# Sealed stepper motor, 56 mm flange

**Who needs it**
- A firm that hires out small dosing and conveying machines to food plants. Machines are hosed down after each hire, and cables get torn.
- It needs a two-phase stepper motor that drives the load directly.

**Performance**
- 1.8° a step; 1 N m holding torque at 3 A a phase; up to 1,500 rpm
- At the shaft's tip: 50 N radial, 15 N thrust either way
- Holds with 3 A in both phases, without time limit, in still air at 40 °C
- Sealed to IP65
- Cable entry stands a 100 N sideways knock
- A torn cable is changed with hand tools, leaving rotor and bearings alone
- At most 1.0 kg

**What it must fit**
- NEMA 23 face: 56 mm square, pilot 38.1 mm across and 1.5 mm high, four 5 mm holes on a 47.14 mm square. M4 screws, with 7 mm heads behind the flange
- Couplings for a 6.35 mm shaft standing out 20.6 mm, with a flat 5.8 mm across and 15.5 mm long
- A machine pocket 58 mm wide, open above and below, with 95 mm behind the mounting face
- Cable leaves upward; its entry ends within 70 mm of the shaft's axis
- Cable 7 mm across: four cores and earth, 0.5 mm² each

**Electrical safety**
- The driver's 141 V bus is not isolated from the mains. The metal body must be earthed throughout
- 1,500 V test between windings and earth

**Volume and cost**
- 5,000 a year
- Factory cost at most 45 euros, tooling apart

**The maker**
- A builder of small motors
- Any shaping tool must open in one straight line, without side slides
- Motors are assembled at benches; nothing can be machined once a motor is closed

---

**Torque inside a 58 mm pocket**

One newton metre at a rotor of about 31 mm means 65 N of pull at its rim, held on 200 steps a turn. I use 50 rotor teeth and two phases, since 50 × 4 = 200. Eight poles stand 45° apart, which is 6.25 tooth pitches, so neighbouring poles are a quarter pitch out of step. Each pole carries six teeth.

The pocket decides the outside. A tube round the stator would be easy to seal, but a 2 mm wall inside a 58 mm pocket leaves 27 mm from axis to iron edge. The winding slots reach 24.1 mm, so the yoke would be 2.9 mm thick. I let the steel stack be the motor's outer wall instead: it is 56 mm square and has 3.9 mm of yoke behind the poles. The price is a sealed joint at each end, and varnish and paint between and over the sheets.

The stack is 35 mm long. The pocket would allow 13 mm more, but stator and rotor iron weigh about 16 g per millimetre together, so that adds 0.2 kg and breaks the 1.0 kg limit. I get the flux from the magnet instead: one neodymium ring, 29 × 12 × 3 mm, magnetised along the axis between two toothed cores. A ferrite ring has about a third of the remanence, and the rotor's rim leaves no room for a larger one. I estimate 1.2 N m with both phases at 3 A, still to be tested.

The shaft passes through that ring, so it must not be magnetic. At 1.8 T a steel shaft could carry about 150 µWb through its 81 mm² beside the collar, a fifth of what the magnet can give. I take stainless 303. It can't be hardened, and the seal's track will feel that.

Each pole gets 23.5 turns of 0.65 mm wire: 70 ampere-turns, at 9 A/mm². Four coils of 0.122 ohm make a phase, so holding costs 2 × 3² × 0.49 = 8.8 W cold. At 1,500 rpm the current alternates at 1,250 Hz. With an estimated 3.6 mH a phase, the inductance alone then takes about 85 V of the 141 V bus at 3 A. Sheets of 0.35 mm would run cooler there, but the stack would need 100 of them instead of 70, so the cost aim keeps me at 0.5 mm.

**Fifty micrometres of air**

The bore is 31 mm and the rotor 30.9, which leaves a gap of 0.05 mm. Nothing can be corrected after closing, so the parts must centre themselves. Locating the end castings on the stack's outside would add the error between outline and bore. Instead each casting has a 30.99 mm spigot that enters the bore, cut in the same holding as its bearing seat. At the limits, spigot play gives 0.017 mm of offset, spigot to seat 0.009 and bearing to seat 0.013. That is 0.039 mm, with 0.011 left for bearing play and rotor run-out. A 608 of normal clearance can take 0.0065 of that and the shaft's bow 0.002, so under 0.003 remains for run-out, which no tolerance limits yet.

The side load hardly bends the rotor. Fifty newtons at the tip act 29 mm ahead of the front bearing's middle, and the bearings stand 42 mm apart. The front one carries 50 × 71/42 = 85 N, little for a 608, and the 10.5 mm shaft bows by about 0.002 mm between them. The highest bending stress lies where the 6.35 mm end meets the cone of the seal's track: 50 N × 19.9 mm over 25 mm³ is 40 MPa. With 20 MPa of shear from 1 N m, that is far below the yield of 303. The bending reverses at every turn, but even tripled by a notch it is 120 MPa, half the fatigue limit of 303.

The front bearing stops on a shoulder. A wave washer pushes the rear one forward with 28 N, so 15 N of thrust can't lift the shaft off its stop. A shim, picked in steps of 0.1 mm, takes up the stack's length.

The shaft's collar stops both rotor cores, so pressing them on never loads the magnet. The key in each rotor sheet lies a quarter pitch off a tooth. Two cores set back to back in one keyway then stand half a pitch apart, and one die makes both.

**Castings, sheets and tools that open in a line**

Front bracket, rear housing, lid and terminal cap are die-cast in A380. Milled from bar, the rear housing alone would start as a block of 57 × 57 × 33 mm, or 0.29 kg. All four castings together weigh about 0.2 kg, and at 5,000 a year the dies are worth having. Their dies open along one line, and the openings under the cap are drilled.

The sheets come from progressive dies and interlock by half-sheared pegs. The same dies cut slots in the end sheet of each pack. Two moulded insulators of glass-filled PBT line the slots from both ends with 0.85 to 0.9 mm of wall, and the wire is wound straight onto them.

Four M3 × 50 screws tie bracket, stack and housing together. Their heads sit 0.4 mm below the mounting face.

**A cable that gets torn**

Leads potted into the housing would be cheapest, but a torn one would scrap the motor. I put a chamber behind the rear bearing, with a web between. A ring-shaped board joins the sixteen coil ends into two phases, and its socket stands through a port in the web. The cable carries a four-pole plug and an earth lug. Both pass the cap's thread and the 13 mm opening below it, so the cable is made up on the bench.

The terminal cap is 44 mm wide and needs a flat top 22 mm to each side. The body's 65.5 mm corner circle would leave only 17, so the housing's corners flare to 73 mm. They block a straight driver to the mounting screws, which must be tightened from above and below. A 100 N knock at the gland's top acts 29 mm above the middle of the cap's neck. That neck, about 11 × 4 mm, would see 100 MPa if it carried the knock alone; A380 yields at about 160. The cap's two screws stand 22 mm from the edge it tips on and share 100 N × 31/22 = 140 N; one M2.5 screw of class 4.8 bears 1 kN.

Static rubber seals are squeezed by 20 to 23 percent. The lip seal faces its open side out, so that water presses the lip on.

Earth runs from the lug to the housing. From there it reaches the flange by the tie screws, the lid by four bare feet and the cap by its bare underside. The stack takes it from the housing's bare joint face. The sheets' insulating coat would break that path, so the stack's rear face must be ground bare, which isn't in the model yet. Inside the seal the two faces meet on a ring 25.1 to 25.85 mm from the axis: over 100 mm², against 0.5 mm² in the earth core. The pegs are meant to carry earth on from sheet to sheet.

**Building it**

The stack is bonded, painted, ground bare on its rear face, lined, wound and joined to its board. The rotor is pressed together with its bearings. Shim, washer and seal go into the rear housing, followed by stator, rotor and front bracket, and the tie screws close the motor. The magnet is charged only then, so it doesn't drag the rotor against the teeth on the way in. Cap, cable and lid follow. To change a cable, the fitter takes off the lid, unplugs, frees the lug and unscrews the gland.

**Check against the brief**

- Step of 1.8°: met. Holding torque of 1 N m: to be tested, estimated at 1.2. A load that must be started should stay below about 0.8 N m.
- 1,500 rpm: to be tested. Torque falls with speed, and long runs above 1,000 rpm may need the mounting plate as a heat sink.
- 50 N radial and 15 N thrust: met in strength and preload, with 40 MPa of bending and 28 N. That the rotor stays clear of the stator under side load, with every fit at its limit, is to be tested: under 0.003 mm is left there for run-out. Before that, the rotor's rim must be ground true to its journals, or the fits tightened.
- Continuous holding at 40 °C: to be tested. I estimate 100 °C in the class F winding.
- IP65: to be tested. The lip runs on unhardened steel and will wear a groove in time; if the test shows one leaking, the track needs hard chrome.
- Knock on the cable entry: met in the cap; the polyamide gland is to be tested. Only its screws locate the cap.
- Cable change: met, with the motor taken out of its pocket, as the lid's screws are reached from behind.
- Mass: met, 0.90 kg.
- NEMA 23 face, shaft and 7 mm cable: met. The face is 56 mm square, with a 38.1 × 1.5 mm pilot, 5 mm holes on 47.14 and notches 8 mm wide for the 7 mm heads. The 6.345 mm shaft stands out 20.6, its flat is 5.8 across and 15.5 long, and the gland takes 4 to 8 mm.
- Pocket: met, 56.4 mm wide and 82 mm behind the face. The cable entry ends 59 mm above the axis: met.
- Earthing: to be tested. A path reaches every body casting, and the stack once its rear face is bared, at the price of bare steel that can rust at the joint's rim, which must be painted after closing. Beyond the rear sheet it hangs on the pegs alone, so the path from the earth lug to the foremost sheet must be measured before release.
- 1,500 V: to be tested. Wire comes within about 1 mm of earthed metal at the housing's inner spine and where the liners meet.
- Cost: not costed. Castings, shared dies, 0.5 mm sheets and standard bearings serve it, but the 45 euros must be checked against quotes before release.
- Straight-opening tools: met, though the insulator moulds have upright shut-offs that will wear. The housing is thick where the lid's bosses meet the web, and may be porous there.
- No machining after closing: met.

design.py (build123d, millimetres) builds the pieces and their assembly, and ends with product, the parts list, where each made piece names the folder of its shop programs. Part 1 of 2:

FILE: design.py
"""Two-phase hybrid stepper motor, 56 mm flange, IP65: 1.8 degrees a step, 1 N m at 3 A."""
import math
from functools import cache

from build123d import *


# The motor's pieces are drawn as seen from behind: z is the depth behind the mounting face, y is up.

# ---- Mounting face: NEMA 23
HALF = 28
MOUNT_SQUARE, MOUNT_D, MOUNT_CHAMFER = 47.14, 5, 0.2
PILOT_D, PILOT_H, PILOT_CHAMFER = 38.1, 1.5, 0.2
FLANGE_T, FLANGE_CORNER = 5, 4.4
RELIEF_R, RELIEF_DEPTH = 22.3, 0.15
RECESS_R0, RECESS_R1, RECESS_RIB, RECESS_CORNER, RECESS_DEPTH = 11, 16.5, 4.4, 1.8, 0.8
OPENING_D, OPENING_NOTCH_W, OPENING_NOTCH_L = 8.4, 4.3, 11.4
TIE_X, TIE_Y, TIE_HOLE_D, TIE_LENGTH = 23.4, 15.7, 3.3, 50
POCKET_W, POCKET_DEPTH, POCKET_ROUND, SPOT_D, SPOT_DEPTH = 7.1, 3.6, 0.6, 6.6, 0.3

# ---- Body outline: a square cut by a circle, notched behind the mounting holes
BODY_R, NOTCH_R = 32.75, 4
STACK_FRONT, SHEET_T, STATOR_SHEETS = 12, 0.5, 70
STACK_L = SHEET_T * STATOR_SHEETS
STACK_REAR = STACK_FRONT + STACK_L
STACK_MID = STACK_FRONT + STACK_L / 2

# ---- Die casting
STOCK, DRAFT, RIB_DRAFT, CORE_DRAFT, CAST_FILLET = 0.4, 1, 1.5, 2, 1

# ---- Magnetic circuit
BORE_D, AIR_GAP = 31, 0.05
POLES, POLE_TEETH, ROTOR_TEETH = 8, 6, 50
POLE_STEP, TOOTH_PITCH = 360 / POLES, 360 / ROTOR_TEETH
TOOTH_W, TOOTH_DEPTH, TOOTH_ROOT_R = 0.7, 0.6, 0.25
POLE_W, SHOE_BACK, SLOT_MOUTH, SLOT_CORNER_R, SLOT_ROUNDS = 6, 17, 1.6, 0.3, (2, 3, 6, 7)
YOKE_FLAT, YOKE_FACET = 24.1, 24.5
PEG_D, PEG_H, PEG_SLOT_PLAY, STATOR_PEG_R = 2, 0.3, 0.2, 23.5
ROTOR_D, ROTOR_BORE_D, ROTOR_PEG_R, ROTOR_PEGS, CORE_SHEETS = BORE_D - 2 * AIR_GAP, 10.5, 10, 3, 27
MAGNET_D, MAGNET_BORE_D, MAGNET_T, GLUE_LINE = 29, 12, 3, 0.05
# The key lies a quarter pitch off a tooth, so two cores back to back on one keyway stand half a pitch apart.
KEY_W, KEY_PLAY, KEY_TIP, KEY_TURN = 3, 0.02, 4.45, TOOTH_PITCH / 4

# ---- Insulators and coils
LINER_T, WALL_T, LINER_PLAY, LINER_L, LINER_DRAFT, BRIDGE_R = 0.85, 0.9, 0.05, 17.3, 0.5, 0.75
CHEEK_W, CHEEK_H, CHEEK_LEDGE, BOARD_SEAT_H, TAB_W = 12.4, 4.5, 0.15, 6, 4
TAB_ANGLES = (67.5, 112.5, 247.5, 292.5)
SPINE_PLAY, SPINE_NOTCH_FLOOR = 0.25, 4
COPPER_D, WIRE_D = 0.65, 0.68  # class F winding wire to JIS C 3202, bare and over its enamel
WIRE_PITCH, WIRE_BEND_R, WIRE_LIFT = 0.71, 1.3, 0.35
LAYER_TURNS = (6, 5, 5, 5, 2.5)
LINER_TIP = LINER_PLAY + LINER_L * math.tan(math.radians(LINER_DRAFT))
COIL_OUTER = SHOE_BACK + LINER_TIP + LINER_T + WIRE_LIFT + LAYER_TURNS[0] * WIRE_PITCH
COIL_SIDE = POLE_W / 2 + LINER_TIP + LINER_T + WIRE_LIFT
COIL_END = STACK_L / 2 + LINER_T + WIRE_LIFT

# ---- Connection board, its socket and the plug
BUS_VOLTS, PHASE_AMPS, COIL_OHMS = 141, 3, 0.12
BOARD_T, BOARD_R0, BOARD_R1, BOARD_NOTCH_R, BOARD_TAB_FLAT = 1.6, 16.7, 24.3, 2.8, 23.4
BOARD_Z = STACK_REAR + BOARD_SEAT_H
TAIL_HOLE_D, TAIL_END = 0.9, BOARD_Z + BOARD_T + 0.8
# Under the board each tail is cranked inward, which keeps its bare solder joint away from the earthed housing. Ways: of start and finish, from the pole's axis.
CRANK_OFFSET, CRANK_ANGLE, CRANK_WAYS, CRANK_FOOT, CRANK_KNEE = 1, 45, (150, 180), BOARD_Z - 2.5, BOARD_Z - 1.5
SOCKET_Y, SOCKET_W, SOCKET_H, PLUG_NOSE, PLUG_HEAD = -20.1, 6.4, 9, 7, 5
PIN_PITCH, PIN_D, PIN_L, PIN_HOLE_D, LEAD_D = 2.5, 0.7, 2.4, 0.9, 1.5

# ---- Shaft: NEMA 23, 1/4 inch with a flat
SHAFT_D, SHAFT_OUT, SHAFT_CHAMFER = 6.345, 20.6, 0.25
FLAT_ACROSS, FLAT_L = 5.8, 15.5
CENTRE_D, CENTRE_MOUTH_D, CENTRE_DEPTH = 2, 3.4, 3
TRACK_D, TRACK_FRONT, TRACK_REAR, CONE_L = 7, 0.2, 4, 0.9
JOURNAL_D, SHAFT_REAR, UNDERCUT_W, UNDERCUT_DEPTH = 8.005, 55, 1, 0.15
CORE_LEAD_D, CORE_LEAD_L, KNURL_D, KEYWAY_FLOOR = 10.45, 1.6, 10.58, 4.35
# The collar stops both cores, so that the press never loads the magnet.
COLLAR_D, COLLAR_L = MAGNET_BORE_D - 2 * GLUE_LINE, MAGNET_T + 2 * GLUE_LINE

# ---- Bearings 608, lip seal and their seats
BEARING_BORE, BEARING_D, BEARING_W, INNER_RING_D, OUTER_RING_BORE = 8, 22, 7, 12.5, 13
FRONT_BEARING, REAR_BEARING = STACK_FRONT - BEARING_W, STACK_REAR
# The wave washer presses with 28 N. A push on the shaft lays it flat after 0.25, at 1280 MPa, from which it springs back.
# The shim is picked in steps of 0.1 to suit the stack's length.
WAVE_GAP, WAVE_FREE, WAVE_T, SHIM_T, SHIM_BORE = 0.5, 1, 0.25, 0.3, 16
REAR_SEAT = REAR_BEARING + BEARING_W + WAVE_GAP + SHIM_T
SEAT_D, SEAT_RELIEF_D, SEAT_RELIEF_DEPTH, LEAD_IN = 22.01, 20, 0.4, 0.3
HUB_GROOVE_R, HUB_GROOVE_W, HUB_GROOVE_FLOOR = 9.1, 1.8, 2.4
SPIGOT_D, SPIGOT_L, SPIGOT_RUNOUT = 30.99, 1.5, 0.2
LIP_SEAL_D, LIP_SEAL_W, LIP_SEAL_Z = 14, 4, 0.5
CAVITY_R, FRONT_FLOOR, FRONT_LEDGE, FRONT_LEDGE_R = 25.1, 3.2, 5.6, 21.5
GRIP_FRONT = FLANGE_T + 0.3

# ---- Stack seals and their grooves
STACK_GROOVE_R, STACK_GROOVE_W, STACK_GROOVE_DEPTH, EYE_SEAT_D = 25.85, 1.3, 0.85, 5.4
STACK_SEAL_W, STACK_SEAL_H, EYE_BORE, SEAL_STRETCH = 0.9, 1.1, 3.1, 0.25

# ---- Rear housing
HOUSING_HALF, HOUSING_R, FLARE_FRONT, FLARE_REAR, HOUSING_REAR = 28.2, 36.5, 49.5, 56, 78.5
NOTCH_END, HOUSING_CHAMFER = 51.5, 0.2
WEB_FRONT, WEB_REAR, SHAFT_ROOM_D = 57.5, 59.5, 15
CHAMBER_HALF, CHAMBER_R, CHAMBER_CORNER = 25, 29.8, 6
LID_SCREW_AT, LID_BOSS_D, LID_BOSS_TOP, LID_RIB_W = 17.3, 6.4, 76, 3
EARTH_AT, EARTH_TURN, STUD_D, STUD_TOP = (-12, 2), -110, 6.5, 66
SPINE_W, SPINE_Y, SPINE_FRONT, SPINE_REAR, SPINE_BEVEL = 4.4, 23.4, 51.5, 76.3, 1.7
PORT_L, PORT_W, PORT_CORNER = 10.4, 7.2, 1.5
WINDOW_D, WINDOW_MOUTH_D, WINDOW_FLOOR = 13, 15.4, 22
CORD, CAP_RING_BORE, CAP_GROOVE_W, CAP_GROOVE_DEPTH = 1, 16, 1.35, 0.78
AXIS_H = HOUSING_HALF

# ---- Rear lid
LID_T, LID_CORNER_T, LID_HALF, LID_CHAMFER = 3.5, 2, 27.9, 0.4
LID_SKIN, LIP_L, LIP_T, LIP_PLAY = 2.2, 1.5, 1.5, 0.15
GROOVE_INSET, GROOVE_W, GROOVE_DEPTH, LID_SEAL_W, LID_SEAL_H = 0.15, 1.85, 1.15, 1.2, 1.5
CUP_D, CUP_BORE, CUP_FLOOR_T, CUP_HOLE_D = 10, 6.8, 1.7, 3.4

# ---- Terminal cap, drawn upright about the middle of its underside
CAP_Z, CAP_W, CAP_L, CAP_H, CAP_CORNER, CAP_CHAMFER = 67, 44, 20, 7.2, 1.7, 0.8
CAP_CREASE, CAP_SWEEP = 14, 0.4
CHANNEL_W, CHANNEL_FRONT, LUG_W = 5.5, -8, 6.4
CHANNEL_FLOOR, NECK_H, NECK_L, LOBE_HOLLOW_D, LOBE_ROOF = 2, 4, 12.5, 14.6, 2
FRONT_CAP_SCREW, CAP_HOLE_D = 53.7, 2.8
REAR_CAP_SCREW = 73.5
GLAND_X = 12

# ---- Cable gland: PG9 to DIN 40430
PG9_D, PG9_PITCH, PG9_L = 15.2, 1.411, 8
GLAND_AF, GLAND_CORNER_D, GLAND_HEX_H, GLAND_NECK_D, GLAND_WASHER_T = 19, 21, 5.1, 14.2, 0.8
NUT_Z, NUT_HEX_H, NUT_H, NUT_MOUTH_D, NUT_THREAD_D, NUT_PITCH = 7.8, 8.2, 15.3, 10.2, 15.6, 2
INSERT_Z, INSERT_L, INSERT_D = 13, 7, 11
CABLE_D, CABLE_SHOWN = 7, 22

# ---- Small parts
PITCH = {2.5: 0.45, 3: 0.5}
PAN_HEAD = {2.5: (5, 2.1), 3: (5.6, 2.4)}  # ISO 7045
TIE_HEAD = (5.5, 2)  # JIS B 1111 annex: it stays 0.4 below the mounting face
TIE_THREAD, CAP_THREAD, LID_THREAD, STUD_THREAD = 6.4, 4.4, 6, 5.6
BONDED_T, WASHER_T, SPRING_WASHER_T = 1.22, 0.5, 0.6
TOOTHED_T, LUG_T, LUG_L = 0.4, 0.8, 11

LOW = (Align.CENTER, Align.CENTER, Align.MIN)


def tan(degrees):
    return math.tan(math.radians(degrees))


def polar(r, degrees):
    return r * math.cos(math.radians(degrees)), r * math.sin(math.radians(degrees))


def turned(point, degrees):
    c, s = polar(1, degrees)
    return point[0] * c - point[1] * s, point[0] * s + point[1] * c


def four(x, y):
    return [(x, y), (-x, y), (-x, -y), (x, -y)]


MOUNT_HOLES = four(MOUNT_SQUARE / 2, MOUNT_SQUARE / 2)
TIE_HOLES = four(TIE_X, TIE_Y)
STATOR_PEGS = four(*polar(STATOR_PEG_R, POLE_STEP))
LID_SCREWS = four(LID_SCREW_AT, LID_SCREW_AT)
PINS = four(PIN_PITCH / 2, PIN_PITCH / 2)


# ---------------------------------------------------------------- shared features

def lathed(points, rounds=()):
    """A solid of revolution about z from (r, z) corners; those numbered in rounds get the casting's fillet."""
    with BuildPart() as p:
        with BuildSketch(Plane.XZ) as s:
            Polygon(*points, align=None)
            if rounds:
                fillet([s.vertices().sort_by_distance((*points[k], 0))[0] for k in rounds], CAST_FILLET)
        revolve(axis=Axis.Z)
    return p.part


def drafted(sketch, z0, z1, draft):
    """The sketch at z0, drawn to z1; a positive draft narrows it on the way."""
    with BuildPart() as p:
        extrude(Pos(0, 0, z0) * sketch, amount=abs(z1 - z0), dir=(0, 0, 1 if z1 > z0 else -1), taper=draft)
    return p.part


def trimmed_square(half, r, corner=0):
    with BuildSketch() as s:
        Rectangle(2 * half, 2 * half)
        Circle(r, mode=Mode.INTERSECT)
        if corner:
            fillet(s.vertices(), corner)
    return s.sketch


def corner_notch():
    """The room behind one mounting hole, open to both sides."""
    with BuildSketch() as s:
        with Locations((MOUNT_SQUARE / 2 + NOTCH_R, MOUNT_SQUARE / 2 + NOTCH_R)):
            RectangleRounded(4 * NOTCH_R, 4 * NOTCH_R, NOTCH_R)
    return s.sketch


def drill_depth(d, thread):
    return thread + 1.6 * PITCH[d]


def tapped_hole(d, thread):
    """A blind tapped hole from z = 0 down, with the rest of its drilled core and the drill's point."""
    core, floor = (d - PITCH[d]) / 2, drill_depth(d, thread)
    return lathed([(0, 0), (d / 2, 0), (d / 2, -thread), (core, -thread), (core, -floor), (0, -floor - core / tan(59))])


def joint_cut(face, way):
    """What the lathe takes off an end bracket: joint face, spigot and the mouth of the bearing seat. way: toward the stack."""
    r, seat = SPIGOT_D / 2, SEAT_D / 2
    outline = [(40, 0), (CAVITY_R - 1, 0), (CAVITY_R - 1, -SPIGOT_RUNOUT), (r, -SPIGOT_RUNOUT),
               (r, SPIGOT_L - LEAD_IN), (r - LEAD_IN, SPIGOT_L), (seat + LEAD_IN, SPIGOT_L), (seat, SPIGOT_L - LEAD_IN), (0, SPIGOT_L - LEAD_IN), (0, 3), (40, 3)]
    return lathed([(x, face + way * z) for x, z in outline])


def stack_groove(face, way):
    """The stack seal's groove in a joint face, with a seat round each tie screw."""
    with BuildPart() as p:
        with BuildSketch(Plane.XY.offset(face)):
            Circle(STACK_GROOVE_R + STACK_GROOVE_W)
            Circle(STACK_GROOVE_R, mode=Mode.SUBTRACT)
            with Locations(*TIE_HOLES):
                Circle(EYE_SEAT_D / 2)
        extrude(amount=-way * STACK_GROOVE_DEPTH)
    return p.part


BOSS_R = SPIGOT_D / 2 + STOCK


def boss_r(length):
    return BOSS_R + length * tan(CORE_DRAFT)


# ---------------------------------------------------------------- front bracket

def pilot_recesses():
    with BuildSketch() as s:
        Circle(RECESS_R1)
        Circle(RECESS_R0, mode=Mode.SUBTRACT)
        for angle in (45, 135):
            Rectangle(PILOT_D, RECESS_RIB, rotation=angle, mode=Mode.SUBTRACT)
        fillet(s.vertices(), RECESS_CORNER)
    return s.sketch


def shaft_opening():
    with BuildSketch() as s:
        Circle(OPENING_D / 2)
        for angle in (0, 90):
            RectangleRounded(OPENING_NOTCH_L, OPENING_NOTCH_W, 1.2, rotation=angle)
    return s.sketch


@cache
def front_casting():
    """The front bracket as it leaves the die, parted at the back of the flange."""
    joint, tip = STACK_FRONT + STOCK, STACK_FRONT + SPIGOT_L + STOCK
    seat, seal, floor = SEAT_D / 2 - STOCK, LIP_SEAL_D / 2 - STOCK, FRONT_BEARING + STOCK
    with BuildSketch() as flange:
        RectangleRounded(2 * HALF, 2 * HALF, FLANGE_CORNER)
    with BuildSketch() as slot:
        SlotCenterPoint((HALF, 0), (TIE_X, 0), POCKET_W)
    with BuildPart() as pocket:
        add(drafted(slot.sketch, -STOCK, POCKET_DEPTH - SPOT_DEPTH, CORE_DRAFT))
        fillet(pocket.faces().sort_by(Axis.Z)[-1].edges(), POCKET_ROUND)
    with BuildPart() as p:
        add(drafted(trimmed_square(HALF, BODY_R + STOCK), FLANGE_T, joint, DRAFT))
        with PolarLocations(0, 4):
            add(drafted(corner_notch(), FLANGE_T, joint, -DRAFT), mode=Mode.SUBTRACT)
        add(drafted(flange.sketch, FLANGE_T, -STOCK, DRAFT))
        add(lathed([(0, -PILOT_H), (PILOT_D / 2 + STOCK - 0.1, -PILOT_H), (PILOT_D / 2 + STOCK, -STOCK), (0, -STOCK)]))
        add(lathed([(0, joint), (boss_r(tip - joint), joint), (BOSS_R, tip), (0, tip)]))
        # room for the end turns, deeper toward the bearing boss
        add(lathed([(boss_r(tip - joint), joint), (boss_r(tip - FRONT_FLOOR), FRONT_FLOOR), (FRONT_LEDGE_R - 1.2, FRONT_FLOOR), (FRONT_LEDGE_R, FRONT_LEDGE),
                    (CAVITY_R - (joint - FRONT_LEDGE) * tan(CORE_DRAFT), FRONT_LEDGE), (CAVITY_R, joint)], rounds=(1, 2, 3, 4)), mode=Mode.SUBTRACT)
        # cored seats of bearing and lip seal
        add(lathed([(0, tip), (seat, tip), (seat - STOCK, floor), (seal, floor), (seal - 0.2, LIP_SEAL_Z + STOCK), (0, LIP_SEAL_Z + STOCK)]), mode=Mode.SUBTRACT)
        # a groove between both seats cores the hub out
        with BuildSketch(Plane.XZ) as groove:
            with Locations((HUB_GROOVE_R, floor)):
                Trapezoid(HUB_GROOVE_W, floor - HUB_GROOVE_FLOOR, 90 - CORE_DRAFT, rotation=180, align=(Align.CENTER, Align.MIN))
            fillet(groove.vertices().group_by(Axis.Y)[0], 0.6)
        revolve(axis=Axis.Z, mode=Mode.SUBTRACT)
        extrude(Pos(0, 0, -PILOT_H) * shaft_opening(), amount=PILOT_H + LIP_SEAL_Z + STOCK, mode=Mode.SUBTRACT)
        for recess in pilot_recesses().faces():
            add(drafted(recess, -PILOT_H, RECESS_DEPTH - PILOT_H, 20), mode=Mode.SUBTRACT)
        with Locations(*[Location((0, y, 0), (0, 0, 0 if x > 0 else 180)) for x, y in TIE_HOLES]):
            add(pocket.part, mode=Mode.SUBTRACT)
        mouths = p.edges().filter_by(lambda e: abs(e.center().X) > HALF - 0.2 and abs(abs(e.center().Y) - TIE_Y) < POCKET_W / 2 + 0.1 and e.center().Z < POCKET_DEPTH)
        fillet(mouths.filter_by(lambda e: e.center().Z > -STOCK / 2), POCKET_ROUND)
    return p.part


def make_front_bracket():
    pilot, relief, seal = PILOT_D / 2, FRONT_BEARING - SEAT_RELIEF_DEPTH, LIP_SEAL_D / 2
    with BuildPart() as p:
        add(front_casting())
        add(joint_cut(STACK_FRONT, 1), mode=Mode.SUBTRACT)
        # the body's corners are turned with the bearing seat, and held to turn pilot and mounting face
        add(lathed([(BODY_R, STACK_FRONT), (BODY_R, GRIP_FRONT), (BODY_R + 1, GRIP_FRONT), (BODY_R + 1, STACK_FRONT)]), mode=Mode.SUBTRACT)
        add(stack_groove(STACK_FRONT, 1), mode=Mode.SUBTRACT)
        add(lathed([(0, STACK_FRONT + SPIGOT_L), (SEAT_D / 2, STACK_FRONT + SPIGOT_L), (SEAT_D / 2, FRONT_BEARING), (SEAT_RELIEF_D / 2, FRONT_BEARING), (SEAT_RELIEF_D / 2, relief),
                    (seal + LEAD_IN, relief), (seal, relief - LEAD_IN), (seal, LIP_SEAL_Z), (0, LIP_SEAL_Z)]), mode=Mode.SUBTRACT)
        # mounting face, its relief and the pilot's rim
        add(lathed([(40, 0), (RELIEF_R + 0.3, 0), (RELIEF_R, RELIEF_DEPTH), (pilot, RELIEF_DEPTH), (pilot, PILOT_CHAMFER - PILOT_H),
                    (pilot - 2 * PILOT_CHAMFER, -PILOT_H - PILOT_CHAMFER), (40, -PILOT_H - PILOT_CHAMFER)]), mode=Mode.SUBTRACT)
        with Locations(*[Location((x, y, 0), (180, 0, 0)) for x, y in MOUNT_HOLES]):
            CounterSinkHole(MOUNT_D / 2, MOUNT_D / 2 + MOUNT_CHAMFER, FLANGE_T + 0.01, 90)
        # bare spot faces seat the tie screws' washers
        with Locations(*[Location((x, y, 0), (180, 0, 0)) for x, y in TIE_HOLES]):
            CounterBoreHole(TIE_HOLE_D / 2, SPOT_D / 2, POCKET_DEPTH)
    return p.part


# ---------------------------------------------------------------- rear housing, lid and cap

@cache
def rear_casting():
    """The rear housing as it leaves the die, parted where the corners end their flare."""
    joint, tip, rear = STACK_REAR - STOCK, STACK_REAR - SPIGOT_L - STOCK, HOUSING_REAR + STOCK
    seat, floor = SEAT_D / 2 - STOCK, REAR_SEAT - STOCK
    rear_r = HOUSING_R - (HOUSING_REAR - FLARE_REAR) * tan(DRAFT)
    with BuildSketch() as square:
        with Locations((0, STOCK / 2)):
            Rectangle(2 * HOUSING_HALF, 2 * HOUSING_HALF + STOCK)
    with BuildSketch() as spine:
        SlotCenterPoint((0, (SPINE_Y + CAVITY_R) / 2), (0, SPINE_Y), SPINE_W)
    with BuildPart() as spine_front:
        add(drafted(spine.sketch, SPINE_FRONT, WEB_FRONT + 1, -CORE_DRAFT))
        # bevelled to stand clear of the top coil
        split(bisect_by=Plane((0, SPINE_Y - SPINE_W / 2 + SPINE_BEVEL, SPINE_FRONT), z_dir=(0, 1, 1)))
    with BuildSketch() as port:
        with Locations((0, SOCKET_Y)):
            RectangleRounded(PORT_L, PORT_W, PORT_CORNER)
    with BuildSketch() as rib:
        with Locations((CHAMBER_R - LID_BOSS_D / 2 + 0.5, 0)):
            Rectangle(LID_BOSS_D, LID_RIB_W)
    with BuildPart() as notch:
        with Locations((MOUNT_SQUARE / 2 + NOTCH_R, MOUNT_SQUARE / 2 + NOTCH_R, NOTCH_END - 2 * NOTCH_R)):
            Box(4 * NOTCH_R, 4 * NOTCH_R, 4 * NOTCH_R)
        fillet(notch.edges(), NOTCH_R)
    with BuildPart() as chamber:
        add(drafted(trimmed_square(CHAMBER_HALF, CHAMBER_R, CHAMBER_CORNER), rear, WEB_REAR, CORE_DRAFT))
        fillet(chamber.faces().sort_by(Axis.Z)[0].edges(), CAST_FILLET - 0.2)
    with BuildPart() as p:
        add(drafted(square.sketch, FLARE_REAR, joint, DRAFT))
        add(drafted(square.sketch, FLARE_REAR, rear, DRAFT))
        add(lathed([(0, joint), (BODY_R, joint), (BODY_R + 0.1, FLARE_FRONT), (HOUSING_R, FLARE_REAR), (rear_r, HOUSING_REAR - HOUSING_CHAMFER),
                    (rear_r - HOUSING_CHAMFER - STOCK, rear), (0, rear)]), mode=Mode.INTERSECT)
        with PolarLocations(0, 4):
            add(notch.part, mode=Mode.SUBTRACT)
        add(lathed([(0, joint), (boss_r(joint - tip), joint), (BOSS_R, tip), (0, tip)]))
        # room for end turns and board, and the cored bearing seat
        add(lathed([(boss_r(joint - tip), joint), (boss_r(WEB_FRONT - tip), WEB_FRONT), (CAVITY_R - (WEB_FRONT - joint) * tan(CORE_DRAFT), WEB_FRONT), (CAVITY_R, joint)],
                   rounds=(1, 2)), mode=Mode.SUBTRACT)
        add(lathed([(0, tip), (seat, tip), (seat - STOCK, floor), (SHAFT_ROOM_D / 2, floor), (SHAFT_ROOM_D / 2 - 0.2, WEB_FRONT), (0, WEB_FRONT)], rounds=(4,)), mode=Mode.SUBTRACT)
        add(chamber.part, mode=Mode.SUBTRACT)
        # the spine under the top wall keeps both cap screws blind, and clocks the stator
        add(spine_front.part)
        add(drafted(spine.sketch, SPINE_REAR, WEB_REAR - 1, -RIB_DRAFT))
        with Locations(*LID_SCREWS):
            add(stud(LID_BOSS_D, LID_BOSS_TOP + STOCK))
        with PolarLocations(0, 4, start_angle=45):
            add(drafted(rib.sketch, LID_BOSS_TOP - 0.5, WEB_REAR - 1, -RIB_DRAFT))
        with Locations(EARTH_AT):
            add(stud(STUD_D, STUD_TOP + STOCK))
        # the board's socket stands through the web
        add(drafted(port.sketch, WEB_FRONT - 1, WEB_REAR + 1, -3), mode=Mode.SUBTRACT)
    return p.part


def stud(d, top):
    """A screw boss that stands on the web."""
    foot = d / 2 + (top - WEB_REAR) * tan(RIB_DRAFT)
    return lathed([(0, top), (d / 2, top), (foot, WEB_REAR + 0.6), (foot + 0.6, WEB_REAR), (foot + 0.6, WEB_REAR - 0.5), (0, WEB_REAR - 0.5)])


def make_rear_housing():
    top = Plane((0, HALF, 0), x_dir=(1, 0, 0), z_dir=(0, 1, 0))
    with BuildPart() as p:
        add(rear_casting())
        add(joint_cut(STACK_REAR, -1), mode=Mode.SUBTRACT)
        with Locations((0, 0, REAR_SEAT)):
            Cylinder(SEAT_D / 2, REAR_SEAT - STACK_REAR + SPIGOT_L, align=(Align.CENTER, Align.CENTER, Align.MAX), mode=Mode.SUBTRACT)
        split(bisect_by=Plane.XY.offset(HOUSING_REAR), keep=Keep.BOTTOM)
        split(bisect_by=top, keep=Keep.BOTTOM)
        with Locations(*[Location((x, y, STACK_REAR), (180, 0, 0)) for x, y in TIE_HOLES]):
            add(tapped_hole(3, TIE_THREAD), mode=Mode.SUBTRACT)
        add(stack_groove(STACK_REAR, -1), mode=Mode.SUBTRACT)
        for places, d, z, thread in ((LID_SCREWS, LID_BOSS_D, LID_BOSS_TOP, LID_THREAD), ([EARTH_AT], STUD_D, STUD_TOP, STUD_THREAD)):
            with Locations(*[(x, y, z) for x, y in places]):
                Cylinder(d / 2 + 0.5, 1, align=LOW, mode=Mode.SUBTRACT)
                add(tapped_hole(3, thread), mode=Mode.SUBTRACT)
        with Locations(top):
            with Locations((GLAND_X, -CAP_Z)):
                Hole(WINDOW_D / 2, HALF - WINDOW_FLOOR)
            # the window under the gland is countersunk, so that the gland tightens on its washer and not on its tip
            with Locations((-GLAND_X, -CAP_Z)):
                CounterSinkHole(WINDOW_D / 2, WINDOW_MOUTH_D / 2, HALF - WINDOW_FLOOR, 90)
            with Locations((GLAND_X, -CAP_Z, -CAP_GROOVE_DEPTH), (-GLAND_X, -CAP_Z, -CAP_GROOVE_DEPTH)):
                add(ring(CAP_RING_BORE, CAP_RING_BORE + 2 * CAP_GROOVE_W, CAP_GROOVE_DEPTH), mode=Mode.SUBTRACT)
            with Locations((0, -FRONT_CAP_SCREW), (0, -REAR_CAP_SCREW)):
                add(tapped_hole(2.5, CAP_THREAD), mode=Mode.SUBTRACT)
    return p.part


def chamber_outline(offset):
    return trimmed_square(CHAMBER_HALF + offset, CHAMBER_R + offset, CHAMBER_CORNER + offset)


@cache
def lid_casting():
    """The lid as it leaves the die, parted at z = 0, the face that meets the housing."""
    foot, floor = LID_BOSS_TOP - HOUSING_REAR - STOCK, LID_BOSS_TOP - HOUSING_REAR + CUP_FLOOR_T + SPOT_DEPTH
    with BuildPart() as p:
        add(drafted(trimmed_square(LID_HALF, HOUSING_R), 0, LID_T, DRAFT))
        add(lathed([(BODY_R, LID_CORNER_T), (40, LID_CORNER_T), (40, LID_T), (BODY_R - 0.1, LID_T)]), mode=Mode.SUBTRACT)
        chamfer(p.faces().sort_by(Axis.Z)[-1].edges(), LID_CHAMFER)
        add(drafted(chamber_outline(GROOVE_INSET + GROOVE_W), 0, GROOVE_DEPTH, 3), mode=Mode.SUBTRACT)
        add(drafted(chamber_outline(GROOVE_INSET), 0, GROOVE_DEPTH, -3))
        add(drafted(chamber_outline(-LIP_PLAY), 0, -LIP_L, 3))
        chamfer(p.faces().sort_by(Axis.Z)[0].edges(), LEAD_IN)
        add(drafted(chamber_outline(-LIP_PLAY - LIP_T), -LIP_L, LID_T - LID_SKIN, 5), mode=Mode.SUBTRACT)
        # cups that sink the screw heads
        with Locations(*LID_SCREWS):
            add(lathed([(0, foot), (CUP_D / 2 - 0.3, foot), (CUP_D / 2, LID_T - LID_SKIN + 0.1), (0, LID_T - LID_SKIN + 0.1)]))
            add(lathed([(0, LID_T), (CUP_BORE / 2 + 0.2, LID_T), (CUP_BORE / 2, floor), (CUP_HOLE_D / 2 + 0.1, floor), (CUP_HOLE_D / 2, foot), (0, foot)]), mode=Mode.SUBTRACT)
    return p.part


def make_rear_lid():
    """The cups' feet and floors are machined and stay bare: they earth the lid."""
    foot = LID_BOSS_TOP - HOUSING_REAR
    with BuildPart() as p:
        add(lid_casting())
        split(bisect_by=Plane.XY.offset(foot), keep=Keep.TOP)
        with Locations(*[(x, y, foot + CUP_FLOOR_T) for x, y in LID_SCREWS]):
            Cylinder(SPOT_D / 2, LID_T, align=LOW, mode=Mode.SUBTRACT)
    return p.part


def make_lid_seal():
    """Drawn free, about its middle plane. It is stretched onto the groove's inner wall, and squeezed by 23 percent."""
    inset = GROOVE_INSET - SEAL_STRETCH
    with BuildPart() as p:
        with BuildSketch():
            add(chamber_outline(inset + LID_SEAL_W))
            add(chamber_outline(inset), mode=Mode.SUBTRACT)
        extrude(amount=LID_SEAL_H / 2, both=True)
        fillet(p.edges().group_by(Axis.Z)[0] + p.edges().group_by(Axis.Z)[-1], 0.4)
    return p.part


def make_stack_seal():
    """A ring with an eye round each tie screw, drawn free about its middle plane. It is stretched onto the groove's inner wall, and squeezed by 23 percent."""
    bore = STACK_GROOVE_R - SEAL_STRETCH
    with BuildPart() as p:
        with BuildSketch() as s:
            Circle(bore + STACK_SEAL_W)
            Circle(bore, mode=Mode.SUBTRACT)
            with Locations(*TIE_HOLES):
                Circle(EYE_BORE / 2 + STACK_SEAL_W)
            fillet(s.vertices().filter_by(lambda v: abs(v.Y) > 1 and abs(math.hypot(v.X, v.Y) - bore - STACK_SEAL_W) < 0.01), 0.3)
            with Locations(*TIE_HOLES):
                Circle(EYE_BORE / 2, mode=Mode.SUBTRACT)
        extrude(amount=STACK_SEAL_H / 2, both=True)
        fillet(p.edges().group_by(Axis.Z)[0] + p.edges().group_by(Axis.Z)[-1], 0.35)
    return p.part


def cap_outline():
    x, y = CAP_W / 2, CAP_L / 2
    side = [(CAP_CREASE, -y), (x - CAP_CORNER, CAP_SWEEP - y), (x, CAP_SWEEP + CAP_CORNER - y), (x, y - CAP_CORNER), (x - CAP_CORNER, y)]
    with BuildSketch() as s:
        Polygon(*side, *[(-a, b) for a, b in reversed(side)], align=None)
    return s.sketch


@cache
def cap_casting():
    """The terminal cap as it leaves the die, parted at its underside."""
    with BuildSketch() as channel:
        with Locations((0, CHANNEL_FRONT)):
            RectangleRounded(CHANNEL_W, 2 * CAP_L, 1, align=(Align.CENTER, Align.MIN))
    with BuildSketch() as neck:
        with Locations((0, CHANNEL_FRONT - 1)):
            Rectangle(CHANNEL_W + 2, NECK_L, align=(Align.CENTER, Align.MIN))
    with BuildSketch() as lug:
        SlotCenterPoint((0, -CAP_L / 2 - 1.3), (0, FRONT_CAP_SCREW - CAP_Z), LUG_W)
        with Locations((0, CHANNEL_FRONT - 0.3)):
            Rectangle(2 * LUG_W, 2 * LUG_W, align=(Align.CENTER, Align.MIN), mode=Mode.SUBTRACT)
    with BuildPart() as p:
        add(drafted(cap_outline(), -STOCK, CAP_H, DRAFT))
        chamfer(p.faces().sort_by(Axis.Z)[-1].edges(), CAP_CHAMFER)
        add(drafted(channel.sketch, CHANNEL_FLOOR, CAP_H + 1, -CORE_DRAFT), mode=Mode.SUBTRACT)
        # before the rear screw the channel is shallower, so that the neck bears a knock on the gland
        add(drafted(neck.sketch, 0, NECK_H, CORE_DRAFT))
        add(drafted(lug.sketch, -STOCK, CAP_H, DRAFT))
        # the blind lobe is hollow, the other is cored for the gland
        with Locations((-GLAND_X, 0)):
            add(lathed([(0, -STOCK), (LOBE_HOLLOW_D / 2, -STOCK), (LOBE_HOLLOW_D / 2 - 0.4, CAP_H - LOBE_ROOF), (0, CAP_H - LOBE_ROOF)], rounds=(2,)), mode=Mode.SUBTRACT)
        with Locations((GLAND_X, 0)):
            core = (PG9_D - PG9_PITCH) / 2 - STOCK
            add(lathed([(0, -STOCK), (core, -STOCK), (core - 0.4, CAP_H), (0, CAP_H)]), mode=Mode.SUBTRACT)
    return p.part


def make_terminal_cap():
    with BuildPart() as p:
        add(cap_casting())
        split(bisect_by=Plane.XY, keep=Keep.TOP)
        with Locations((GLAND_X, 0)):
            Hole(PG9_D / 2)
        with Locations((0, FRONT_CAP_SCREW - CAP_Z), (0, REAR_CAP_SCREW - CAP_Z)):
            Hole(CAP_HOLE_D / 2)
    return p.part


# ---------------------------------------------------------------- stator

def yoke_corner(inset=0):
    """Where a pole's flat on the yoke meets the facet of the slot beside it, along and across the pole."""
    c, s = polar(1, POLE_STEP / 2)
    return YOKE_FLAT - inset, (YOKE_FACET - inset - (YOKE_FLAT - inset) * c) / s


def slot_corners():
    """One winding slot about the x axis, with its mouth open to the bore."""
    c, s = polar(1, POLE_STEP / 2)
    shoe_tip = (SHOE_BACK - SLOT_MOUTH / 2 * s) / c
    side = [turned(point, -POLE_STEP / 2) for point in ((SHOE_BACK, POLE_W / 2), (YOKE_FLAT, POLE_W / 2), yoke_corner())]
    side = [(BORE_D / 2 - 1, -SLOT_MOUTH / 2), (shoe_tip, -SLOT_MOUTH / 2), *side]
    return side + [(x, -y) for x, y in reversed(side)]


def tooth_gap(tip_r, way, overrun=0.5):
    """The gap between two teeth about the x axis; way is 1 in the stator and -1 in the rotor."""
    mouth = (tip_r * math.radians(TOOTH_PITCH) - TOOTH_W) / 2
    flank = tan(8)
    side = [(tip_r - way * overrun, mouth + overrun * flank), (tip_r + way * TOOTH_DEPTH, mouth - TOOTH_DEPTH * flank)]
    return side + [(x, -y) for x, y in reversed(side)]


def rounded(corners, which, r):
    with BuildSketch() as s:
        Polygon(*corners, align=None)
        fillet([s.vertices().sort_by_distance((*corners[k], 0))[0] for k in which], r)
    return s.sketch


STATOR_GAPS = [pole * POLE_STEP + (k - POLE_TEETH / 2 + 1) * TOOTH_PITCH for pole in range(POLES) for k in range(POLE_TEETH - 1)]


def peg_slot(peg):
    """The centres of the inner and outer end of a radial slot. Its flanks grip the peg; its length takes up the scatter of the pegs' spacing."""
    r = math.hypot(*peg)
    return [tuple(v * (r + way * PEG_SLOT_PLAY) / r for v in peg) for way in (-1, 1)]


def lamination(outline, pegs, end):
    """A sheet with half-sheared pegs, each of which stands in the pit of the next sheet. An end sheet is slotted there instead, which parts the packs in the die."""
    with BuildPart() as p:
        extrude(outline, amount=SHEET_T)
        if end:
            with BuildSketch():
                for peg in pegs:
                    SlotCenterPoint(peg, peg_slot(peg)[1], PEG_D)
            extrude(amount=SHEET_T, mode=Mode.SUBTRACT)
        else:
            with Locations(*pegs):
                Cylinder(PEG_D / 2, PEG_H, align=LOW, mode=Mode.SUBTRACT)
            with Locations(*[(x, y, SHEET_T) for x, y in pegs]):
                Cylinder(PEG_D / 2, PEG_H, align=LOW)
    return p.part


@cache
def stator_outline():
    with BuildSketch() as s:
        add(trimmed_square(HALF, BODY_R))
        with PolarLocations(0, 4):
            add(corner_notch(), mode=Mode.SUBTRACT)
        Circle(BORE_D / 2, mode=Mode.SUBTRACT)
        with PolarLocations(0, POLES, start_angle=POLE_STEP / 2):
            add(rounded(slot_corners(), SLOT_ROUNDS, SLOT_CORNER_R), mode=Mode.SUBTRACT)
        with Locations(*[Rot(0, 0, angle) for angle in STATOR_GAPS]):
            add(rounded(tooth_gap(BORE_D / 2, 1), (1, 2), TOOTH_ROOT_R), mode=Mode.SUBTRACT)
        with Locations(*TIE_HOLES):
            Circle(TIE_HOLE_D / 2, mode=Mode.SUBTRACT)
    return s.sketch


def make_stator_sheet():
    return lamination(stator_outline(), STATOR_PEGS, end=False)


def make_stator_end_sheet():
    return lamination(stator_outline(), STATOR_PEGS, end=True)


def yoke_outline(inset):
    u, v = yoke_corner(inset)
    with BuildSketch() as s:
        Polygon(*[turned((u, side * v), pole * POLE_STEP) for pole in range(POLES) for side in (-1, 1)], align=None)
    return s.sketch


def insulator(wall_h):
    """Slot liners, a bridge and a cheek on each pole, and the outer wall. z = 0 is the stack's end face."""
    lean = tan(LINER_DRAFT)
    shoe, yoke, side, ease = SHOE_BACK + LINER_PLAY, YOKE_FLAT - LINER_PLAY, POLE_W / 2 + LINER_PLAY, SLOT_CORNER_R
    with BuildSketch() as iron:
        half = [(shoe - 1, side + ease), (shoe, side + ease), (shoe + ease, side), (yoke - ease, side), (yoke, side + ease), (yoke + 1, side + ease)]
        Polygon(*[(u, -v) for u, v in half], *reversed(half), align=None)
    with BuildPart() as pole:
        with BuildSketch(Plane.XZ):
            Polygon((shoe, 0), (shoe + LINER_L * lean, -LINER_L), (shoe + LINER_T + LINER_L * lean, -LINER_L), (shoe + LINER_T - CHEEK_H * lean, CHEEK_H),
                    (shoe - CHEEK_LEDGE + CHEEK_H * lean, CHEEK_H), (shoe - CHEEK_LEDGE, 0), align=None)
        extrude(amount=CHEEK_W / 2, both=True)
        with BuildSketch(Plane.XY.offset(-LINER_L)):
            with Locations((shoe, 0)):
                Rectangle(4, CHEEK_W)
        extrude(amount=LINER_L + CHEEK_H, taper=LINER_DRAFT, mode=Mode.INTERSECT)
        with BuildSketch(Plane.YZ.offset(shoe + LINER_T / 2)) as bridge:
            foot, head = side + LINER_T + LINER_L * lean, side + LINER_T - LINER_T * lean
            Polygon((-foot, -LINER_L), (foot, -LINER_L), (head, LINER_T), (-head, LINER_T), align=None)
            fillet(bridge.vertices().group_by(Axis.Y)[-1], BRIDGE_R)
        extrude(amount=yoke - shoe - LINER_T)
    with BuildPart() as p:
        add(drafted(yoke_outline(LINER_PLAY), 0, -LINER_L, LINER_DRAFT))
        add(drafted(yoke_outline(LINER_PLAY), 0, wall_h, LINER_DRAFT))
        add(drafted(yoke_outline(LINER_TIP + WALL_T), -LINER_L, wall_h, -LINER_DRAFT), mode=Mode.SUBTRACT)
        with PolarLocations(0, POLES):
            add(pole.part)
            add(drafted(iron.sketch, 0, -LINER_L, -LINER_DRAFT), mode=Mode.SUBTRACT)
    return p.part


def make_front_insulator():
    return insulator(CHEEK_H)


def make_rear_insulator():
    """Its wall carries the board, which four tabs centre and clock; a notch takes the housing's spine."""
    with BuildPart() as crown:
        with Locations((0, 0, BOARD_SEAT_H)):
            Cylinder(HALF, BOARD_T + 1, align=LOW)
            with Locations(*[Rot(0, 0, angle) for angle in TAB_ANGLES]):
                Box(HALF, TAB_W, BOARD_T + 1, align=(Align.MIN, Align.CENTER, Align.MIN), mode=Mode.SUBTRACT)
    with BuildPart() as p:
        add(insulator(BOARD_SEAT_H + BOARD_T))
        add(crown.part, mode=Mode.SUBTRACT)
        with Locations((0, YOKE_FLAT, SPINE_NOTCH_FLOOR)):
            Box(SPINE_W + 2 * SPINE_PLAY, 4, BOARD_SEAT_H, align=LOW, mode=Mode.SUBTRACT)
    return p.part


def coil_path():
    """The wire's corners from the foot of its first tail's crank to that of its last: (x on leaving, y, z, bend radius). The pole lies along x, the stack's middle at z = 0.
    Each bend moves on by a quarter of a row; a full layer climbs to the next and runs back."""
    signs = [(1, -1), (-1, -1), (-1, 1), (1, 1)]
    row, path = 0, []
    for layer, turns in enumerate(LAYER_TURNS):
        bends = round(4 * turns)
        for k in range(bends):
            row += (-1) ** layer / 4
            climbs = k == bends - 1 and layer < len(LAYER_TURNS) - 1
            side, end = COIL_SIDE + (layer + climbs) * WIRE_PITCH, COIL_END + layer * WIRE_PITCH
            path.append((COIL_OUTER - row * WIRE_PITCH, signs[k % 4][0] * side, signs[k % 4][1] * end, WIRE_BEND_R + (layer + climbs) * WIRE_PITCH))
    return [(COIL_OUTER, COIL_SIDE, CRANK_FOOT - STACK_MID, 0), *path, (*path[-1][:2], CRANK_FOOT - STACK_MID, 0)]


def crank_corners():
    """A tail's corners from the crank's foot to the tip: (sideways, up)."""
    knee = CRANK_KNEE - CRANK_FOOT
    return [(0, 0), (0, knee), (CRANK_OFFSET, knee + CRANK_OFFSET / tan(CRANK_ANGLE)), (CRANK_OFFSET, TAIL_END - CRANK_FOOT)]


def cranked_tail(foot, way):
    with BuildLine(Plane(foot[:3], x_dir=(*polar(1, way), 0), z_dir=(*polar(1, way - 90), 0))) as tail:
        FilletPolyline(*crank_corners(), radius=WIRE_BEND_R)
    return tail.line


def make_coil():
    """23.5 turns of enamelled wire, which fill the slot up to the needle's way; both tails rise to the board."""
    path = coil_path()
    here = Vector(path[0][:3])
    first_tail, last_tail = map(cranked_tail, (path[0], path[-1]), CRANK_WAYS)
    with BuildPart() as p:
        with BuildLine() as wire:
            add(first_tail)
            for before, (x, y, z, r), after in zip(path, path[1:], path[2:]):
                heading, onward = Vector(0, y - before[1], z - before[2]).normalized(), Vector(0, after[1] - y, after[2] - z).normalized()
                start, end = Vector(before[0], y, z) - heading * r, Vector(x, y, z) + onward * r
                # a rising bend: two arcs whose tangents are equally long
                tangent = math.sqrt(r ** 2 + (end - start).length ** 2 / 2) - r
                middle = (start + end + (heading - onward) * tangent) / 2
                Line(here, start)
                TangentArc(start, middle, tangent=heading)
                TangentArc(end, middle, tangent=-onward)
                here = end
            Line(here, path[-1][:3])
            add(last_tail)
        with BuildSketch(Plane((*coil_tails(0)[0], TAIL_END - STACK_MID), z_dir=(0, 0, -1))):
            Circle(WIRE_D / 2)
        sweep(path=wire.wire())
    return p.part


def coil_tails(pole):
    """Where a coil's start and finish pass the board."""
    path = coil_path()
    offsets = [polar(CRANK_OFFSET, way) for way in CRANK_WAYS]
    return [turned((path[k][0] + x, path[k][1] + y), pole * POLE_STEP) for k, (x, y) in zip((0, -1), offsets)]


def board_outline():
    with BuildSketch() as s:
        Circle(BOARD_R1)
        Circle(BOARD_R0, mode=Mode.SUBTRACT)
        SlotCenterPoint((0, SPINE_Y + 2), (0, SPINE_Y), 2 * BOARD_NOTCH_R, mode=Mode.SUBTRACT)
        with Locations(*[Rot(0, 0, angle) * Pos(BOARD_TAB_FLAT, 0) for angle in TAB_ANGLES]):
            RectangleRounded(3, TAB_W + 1, 0.5, align=(Align.MIN, Align.CENTER), mode=Mode.SUBTRACT)
    return s.sketch


def make_connection_board():
    with BuildPart() as p:
        extrude(board_outline(), amount=BOARD_T)
        with Locations(*[tail for pole in range(POLES) for tail in coil_tails(pole)]):
            Hole(TAIL_HOLE_D / 2)
        with Locations(*[(x, SOCKET_Y + y) for x, y in PINS]):
            Hole(PIN_HOLE_D / 2)
    return p.part


# ---------------------------------------------------------------- rotor

ROTOR_PEG_PLACES = [polar(ROTOR_PEG_R, k * 360 / ROTOR_PEGS) for k in range(ROTOR_PEGS)]


@cache
def rotor_outline():
    with BuildSketch() as s:
        Circle(ROTOR_D / 2)
        Circle(ROTOR_BORE_D / 2, mode=Mode.SUBTRACT)
        with Locations((KEY_TIP, 0)):
            RectangleRounded(KEY_W, KEY_W - KEY_PLAY, 0.2, align=(Align.MIN, Align.CENTER))
        with PolarLocations(0, ROTOR_TEETH, start_angle=KEY_TURN):
            add(rounded(tooth_gap(ROTOR_D / 2, -1), (1, 2), TOOTH_ROOT_R), mode=Mode.SUBTRACT)
    return s.sketch


def make_rotor_sheet():
    return lamination(rotor_outline(), ROTOR_PEG_PLACES, end=False)


def make_rotor_end_sheet():
    return lamination(rotor_outline(), ROTOR_PEG_PLACES, end=True)


def core_seat(way):
    """(r, z) from a bearing's shoulder over lead, knurl and undercut to the collar; way is 1 in front and -1 behind."""
    lead, knurl, shoulder, collar = CORE_LEAD_D / 2, KNURL_D / 2, STACK_L / 2, COLLAR_L / 2
    steps = [(lead - 0.2, shoulder), (lead, shoulder - 0.2), (lead, shoulder - CORE_LEAD_L), (knurl, shoulder - CORE_LEAD_L - LEAD_IN), (knurl, collar + UNDERCUT_W),
             (knurl - UNDERCUT_DEPTH, collar + UNDERCUT_W), (knurl - UNDERCUT_DEPTH, collar), (COLLAR_D / 2 - 0.1, collar), (COLLAR_D / 2, collar - 0.1)]
    return [(r, STACK_MID - way * z) for r, z in steps]


def journal_end(way):
    """(r, z) of the undercut between a journal and its shoulder."""
    journal, shoulder = JOURNAL_D / 2, STACK_L / 2
    return [(r, STACK_MID - way * z) for r, z in ((journal, shoulder + UNDERCUT_W), (journal - UNDERCUT_DEPTH, shoulder + UNDERCUT_W), (journal - UNDERCUT_DEPTH, shoulder))]


def shaft_nose():
    """(r, z) from the tip over the seal's track, which the bearing passes without touching, to the front journal."""
    out, track = SHAFT_D / 2, TRACK_D / 2
    return [(out - SHAFT_CHAMFER, -SHAFT_OUT), (out, SHAFT_CHAMFER - SHAFT_OUT), (out, TRACK_FRONT - CONE_L), (track, TRACK_FRONT), (track, TRACK_REAR), (JOURNAL_D / 2, TRACK_REAR + CONE_L)]


def shaft_profile():
    """(r, z) from the tip to the rear end."""
    rear = [(JOURNAL_D / 2 - LEAD_IN, SHAFT_REAR), (JOURNAL_D / 2, SHAFT_REAR - LEAD_IN), *journal_end(-1), *core_seat(-1)]
    return [*shaft_nose(), *journal_end(1), *core_seat(1), *reversed(rear)]


def make_shaft():
    r, mouth = CENTRE_D / 2, CENTRE_MOUTH_D / 2
    centre = lathed([(0, 0), (mouth, 0), (r, (mouth - r) / tan(30)), (r, CENTRE_DEPTH), (0, CENTRE_DEPTH + r / tan(59))])
    with BuildPart() as p:
        add(lathed([(0, -SHAFT_OUT), *shaft_profile(), (0, SHAFT_REAR)]))
        with Locations(Location((0, 0, -SHAFT_OUT)), Location((0, 0, SHAFT_REAR), (180, 0, 0))):
            add(centre, mode=Mode.SUBTRACT)
        with Locations((FLAT_ACROSS - SHAFT_D / 2, 0, -SHAFT_OUT)):
            Box(SHAFT_D, SHAFT_D, FLAT_L, align=(Align.MIN, Align.CENTER, Align.MIN), mode=Mode.SUBTRACT)
        # one keyway runs through both cores' seats
        with Locations((KEYWAY_FLOOR, 0, STACK_MID)):
            Box(KEY_W, KEY_W, STACK_L + UNDERCUT_W, align=(Align.MIN, Align.CENTER, Align.CENTER), mode=Mode.SUBTRACT)
    return p.part

def ring(bore, d, length, edge=0):
    with BuildPart() as p:
        with BuildSketch():
            Circle(d / 2)
            Circle(bore / 2, mode=Mode.SUBTRACT)
        extrude(amount=length)
        if edge:
            chamfer(p.edges().filter_by(GeomType.CIRCLE), edge)
    return p.part


# ---------------------------------------------------------------- bought parts

def make_magnet():
    return ring(MAGNET_BORE_D, MAGNET_D, MAGNET_T, 0.2)


def ball_track(play):
    r, middle = INNER_RING_D / 2, BEARING_W / 2
    return lathed([(r - 0.5, middle - 1.2 - play), (r + 0.7 + play, middle - 0.6 - play), (r + 0.7 + play, middle + 0.6 + play), (r - 0.5, middle + 1.2 + play)])


def make_inner_ring():
    with BuildPart() as p:
        add(ring(BEARING_BORE, INNER_RING_D, BEARING_W, 0.15))
        add(ball_track(0))
    return p.part


def make_outer_ring():
    with BuildPart() as p:
        add(ring(OUTER_RING_BORE, BEARING_D, BEARING_W, LEAD_IN))
        add(ball_track(0.03), mode=Mode.SUBTRACT)
    return p.part


def make_wave_washer():
    """Three waves, drawn at their free height; bearing and shim press them to the gap."""
    r, width, rise = (BEARING_D + SHIM_BORE) / 4 - 0.1, (BEARING_D - SHIM_BORE) / 2 - 0.4, (WAVE_FREE - WAVE_T) / 2
    with BuildPart() as wave:
        for angle in range(0, 121, 10):
            with BuildSketch(Plane((*polar(r, angle), rise * polar(1, 3 * angle)[0]), x_dir=(*polar(1, angle), 0), z_dir=(*polar(1, angle + 90), 0))):
                Rectangle(width, WAVE_T)
        loft()
    with BuildPart() as p:
        with PolarLocations(0, 3):
            add(wave.part)
    return p.part


def make_shim():
    return ring(SHIM_BORE, BEARING_D - 0.2, SHIM_T)


def make_lip_seal():
    """z = 0 is its closed side; the open side faces out, so that water presses the lip on. Lip and rubber jacket are drawn free."""
    r, lip, w = LIP_SEAL_D / 2 + 0.1, TRACK_D / 2 - 0.15, LIP_SEAL_W
    return lathed([(lip + 0.9, 0), (r - 0.3, 0), (r, 0.3), (r, w), (r - 0.9, w), (r - 0.9, 1), (lip + 1.4, 1), (lip + 1.2, w - 0.5), (lip + 0.5, w - 0.5), (lip, w - 1.2), (lip + 0.6, 1.4)])


def make_cap_ring():
    with BuildPart() as p:
        Torus((CAP_RING_BORE + CORD) / 2, CORD / 2)
    return p.part


def pan_screw(d, length, head_sizes=None):
    """A pan head screw with its cross recess."""
    head, high = head_sizes or PAN_HEAD[d]
    with BuildPart() as recess:
        add(lathed([(0, high + 0.1), (0.31 * head, high + 0.1), (0.1 * head, 0.3 * high), (0, 0.25 * high)]))
        with PolarLocations(0, 4):
            with Locations((0.07 * head, 0.07 * head)):
                Box(head, head, 2 * high, align=Align.MIN, mode=Mode.SUBTRACT)
    with BuildPart() as p:
        with BuildSketch(Plane.XZ):
            with BuildLine():
                Polyline((0.27 * head, high), (0, high), (0, -length), (0.39 * d, -length), (d / 2, 0.12 * d - length), (d / 2, 0), (head / 2, 0), (head / 2, 0.45 * high))
                RadiusArc((head / 2, 0.45 * high), (0.27 * head, high), -0.33 * head)
            make_face()
        revolve(axis=Axis.Z)
        add(recess.part, mode=Mode.SUBTRACT)
    return p.part


def make_tie_screw():
    return pan_screw(3, TIE_LENGTH, TIE_HEAD)


def make_lid_screw():
    return pan_screw(3, 8)


def make_terminal_screw():
    return pan_screw(3, 6)


def make_front_cap_screw():
    return pan_screw(2.5, 12)


def make_rear_cap_screw():
    return pan_screw(2.5, 6)


def make_bonded_washer():
    return ring(3.05, 6.35, BONDED_T)


def make_plain_washer():
    return ring(2.7, 6, WASHER_T)


def make_spring_washer():
    with BuildPart() as p:
        add(ring(2.6, 5.1, SPRING_WASHER_T, 0.1))
        Box(3, 0.3, 2, align=(Align.MIN, Align.CENTER, Align.CENTER), mode=Mode.SUBTRACT)
    return p.part


def make_toothed_washer():
    with BuildPart() as p:
        add(ring(3.2, 6, TOOTHED_T))
        with PolarLocations(3, 9):
            Box(1.4, 0.7, 2, mode=Mode.SUBTRACT)
    return p.part


def make_earth_lug():
    with BuildPart() as p:
        with BuildSketch():
            Circle(3)
            Rectangle(3, LUG_L - 4, align=(Align.CENTER, Align.MIN))
            Circle(1.6, mode=Mode.SUBTRACT)
        extrude(amount=LUG_T)
        with Locations(Location((0, LUG_L, 1.6), (90, 0, 0))):
            Cylinder(1.6, 6, align=LOW)
            Cylinder(LEAD_D / 2 + 0.05, 5, align=LOW, mode=Mode.SUBTRACT)
    return p.part


def make_socket():
    """An upright header of two by two poles, keyed, with a latch barb. z = 0 is the board's face."""
    down, side = (Align.CENTER, Align.CENTER, Align.MAX), -SOCKET_W / 2
    with BuildPart() as p:
        Box(SOCKET_W, SOCKET_W, SOCKET_H, align=LOW)
        with Locations(*PINS):
            Cylinder(PIN_D / 2, PIN_L, align=down)
        with BuildSketch(Plane.XZ):
            Polygon((side, SOCKET_H - 3), (side, SOCKET_H - 1), (side - 0.6, SOCKET_H - 3), align=None)
        extrude(amount=1.5, both=True)
        with Locations((0, 0, SOCKET_H)):
            Box(SOCKET_W - 1.4, SOCKET_W - 1.4, PLUG_NOSE, align=down, mode=Mode.SUBTRACT)
        with Locations((-side - 0.7, PIN_PITCH / 2, SOCKET_H)):
            Box(0.7, 1.2, PLUG_NOSE, align=down, mode=Mode.SUBTRACT)
    return p.part


def make_plug():
    """z = 0 is the socket's mouth. Endways it passes the cap's thread and the housing's window."""
    down, side = (Align.CENTER, Align.CENTER, Align.MAX), -SOCKET_W / 2
    with BuildPart() as p:
        Box(SOCKET_W, SOCKET_W, PLUG_HEAD, align=LOW)
        Box(SOCKET_W - 1.5, SOCKET_W - 1.5, PLUG_NOSE - 0.1, align=down)
        with Locations((-side - 0.75, PIN_PITCH / 2)):
            Box(0.7, 1, PLUG_NOSE - 0.1, align=down)
        with BuildSketch(Plane.XZ):
            latch = [(PLUG_HEAD, 0), (PLUG_HEAD, 1.5), (-5, 1.5), (-5, 0.7), (-3.6, 0.1), (-3.05, 0.1), (-3.05, 0.7), (PLUG_HEAD - 1.5, 0.7), (PLUG_HEAD - 1.5, 0)]
            Polygon(*[(side - out, z) for z, out in latch], align=None)
        extrude(amount=1.5, both=True)
        with Locations(*[(x, y, PLUG_HEAD) for x, y in PINS]):
            Hole(LEAD_D / 2 + 0.1, 3)
    return p.part


def gland_hexagon(height, chamfer_h):
    """19 across flats, with its corners turned off and chamfered on top."""
    with BuildPart() as p:
        with BuildSketch():
            RegularPolygon(GLAND_AF / 2, 6, major_radius=False, rotation=30)
        extrude(amount=height)
        add(lathed([(0, 0), (GLAND_CORNER_D / 2, 0), (GLAND_CORNER_D / 2, height - chamfer_h), (GLAND_AF / 2 - 0.05, height), (0, height)]), mode=Mode.INTERSECT)
    return p.part


def make_gland_body():
    neck, thread, top = GLAND_NECK_D / 2, NUT_THREAD_D / 2, INSERT_Z + INSERT_L
    with BuildPart() as ridge:
        with BuildLine() as lead:
            Helix(3 * NUT_PITCH, NUT_Z + 0.7 - GLAND_HEX_H - 0.9, neck, center=(0, 0, GLAND_HEX_H + 0.9))
        with BuildSketch(Plane.XZ):
            Polygon(*[(r, GLAND_HEX_H + 0.9 + z) for r, z in ((neck - 0.3, -0.7), (thread - 0.1, -0.15), (thread - 0.1, 0.15), (neck - 0.3, 0.7))], align=None)
        sweep(path=lead.wire(), is_frenet=True)
    with BuildPart() as p:
        add(gland_hexagon(GLAND_HEX_H, 0.4))
        add(lathed([(0, -PG9_L), (PG9_D / 2 - 0.6, -PG9_L), (PG9_D / 2, 0.6 - PG9_L), (PG9_D / 2, 1), (neck + 0.8, 1), (neck + 0.8, GLAND_HEX_H), (neck, GLAND_HEX_H + 0.6),
                    (neck, NUT_Z), (thread, NUT_Z), (thread, NUT_Z + 6.5), (6.5, NUT_Z + 6.5), (6.5, top), (0, top)]))
        with PolarLocations(0, 3):
            add(ridge.part)
        add(lathed([(0, -PG9_L), (5, -PG9_L), (5, INSERT_Z - 2), (4.2, INSERT_Z - 1), (4.2, INSERT_Z), (INSERT_D / 2, INSERT_Z), (INSERT_D / 2, top), (0, top)]), mode=Mode.SUBTRACT)
    return p.part


def make_gland_insert():
    """Drawn as the nut closes it on the cable."""
    return ring(CABLE_D - 0.2, INSERT_D, INSERT_L)


def make_gland_nut():
    r, mouth, seat = GLAND_AF / 2 - 0.05, NUT_MOUTH_D / 2, INSERT_Z + INSERT_L - NUT_Z
    with BuildPart() as p:
        add(gland_hexagon(NUT_HEX_H, 1))
        with BuildSketch(Plane.XZ):
            with BuildLine():
                Polyline((mouth, NUT_H), (0, NUT_H), (0, NUT_HEX_H), (r, NUT_HEX_H), (r, NUT_HEX_H + 1))
                TangentArc((r, NUT_HEX_H + 1), (mouth, NUT_H), tangent=(0, 1))
            make_face()
        revolve(axis=Axis.Z)
        # a grip groove on either side of each corner
        with PolarLocations(GLAND_AF / 2 + 0.25, 6):
            with Locations((0, 3.7), (0, -3.7)):
                Cylinder(0.6, NUT_HEX_H, align=LOW, mode=Mode.SUBTRACT)
        add(lathed([(0, 0), (NUT_THREAD_D / 2, 0), (NUT_THREAD_D / 2, NUT_HEX_H), (6.5, seat), (mouth, seat), (mouth, NUT_H), (0, NUT_H)]), mode=Mode.SUBTRACT)
    return p.part


def make_gland_washer():
    """Drawn free, 1 thick; the gland squeezes it by a fifth."""
    return ring(PG9_D, GLAND_AF, 1)
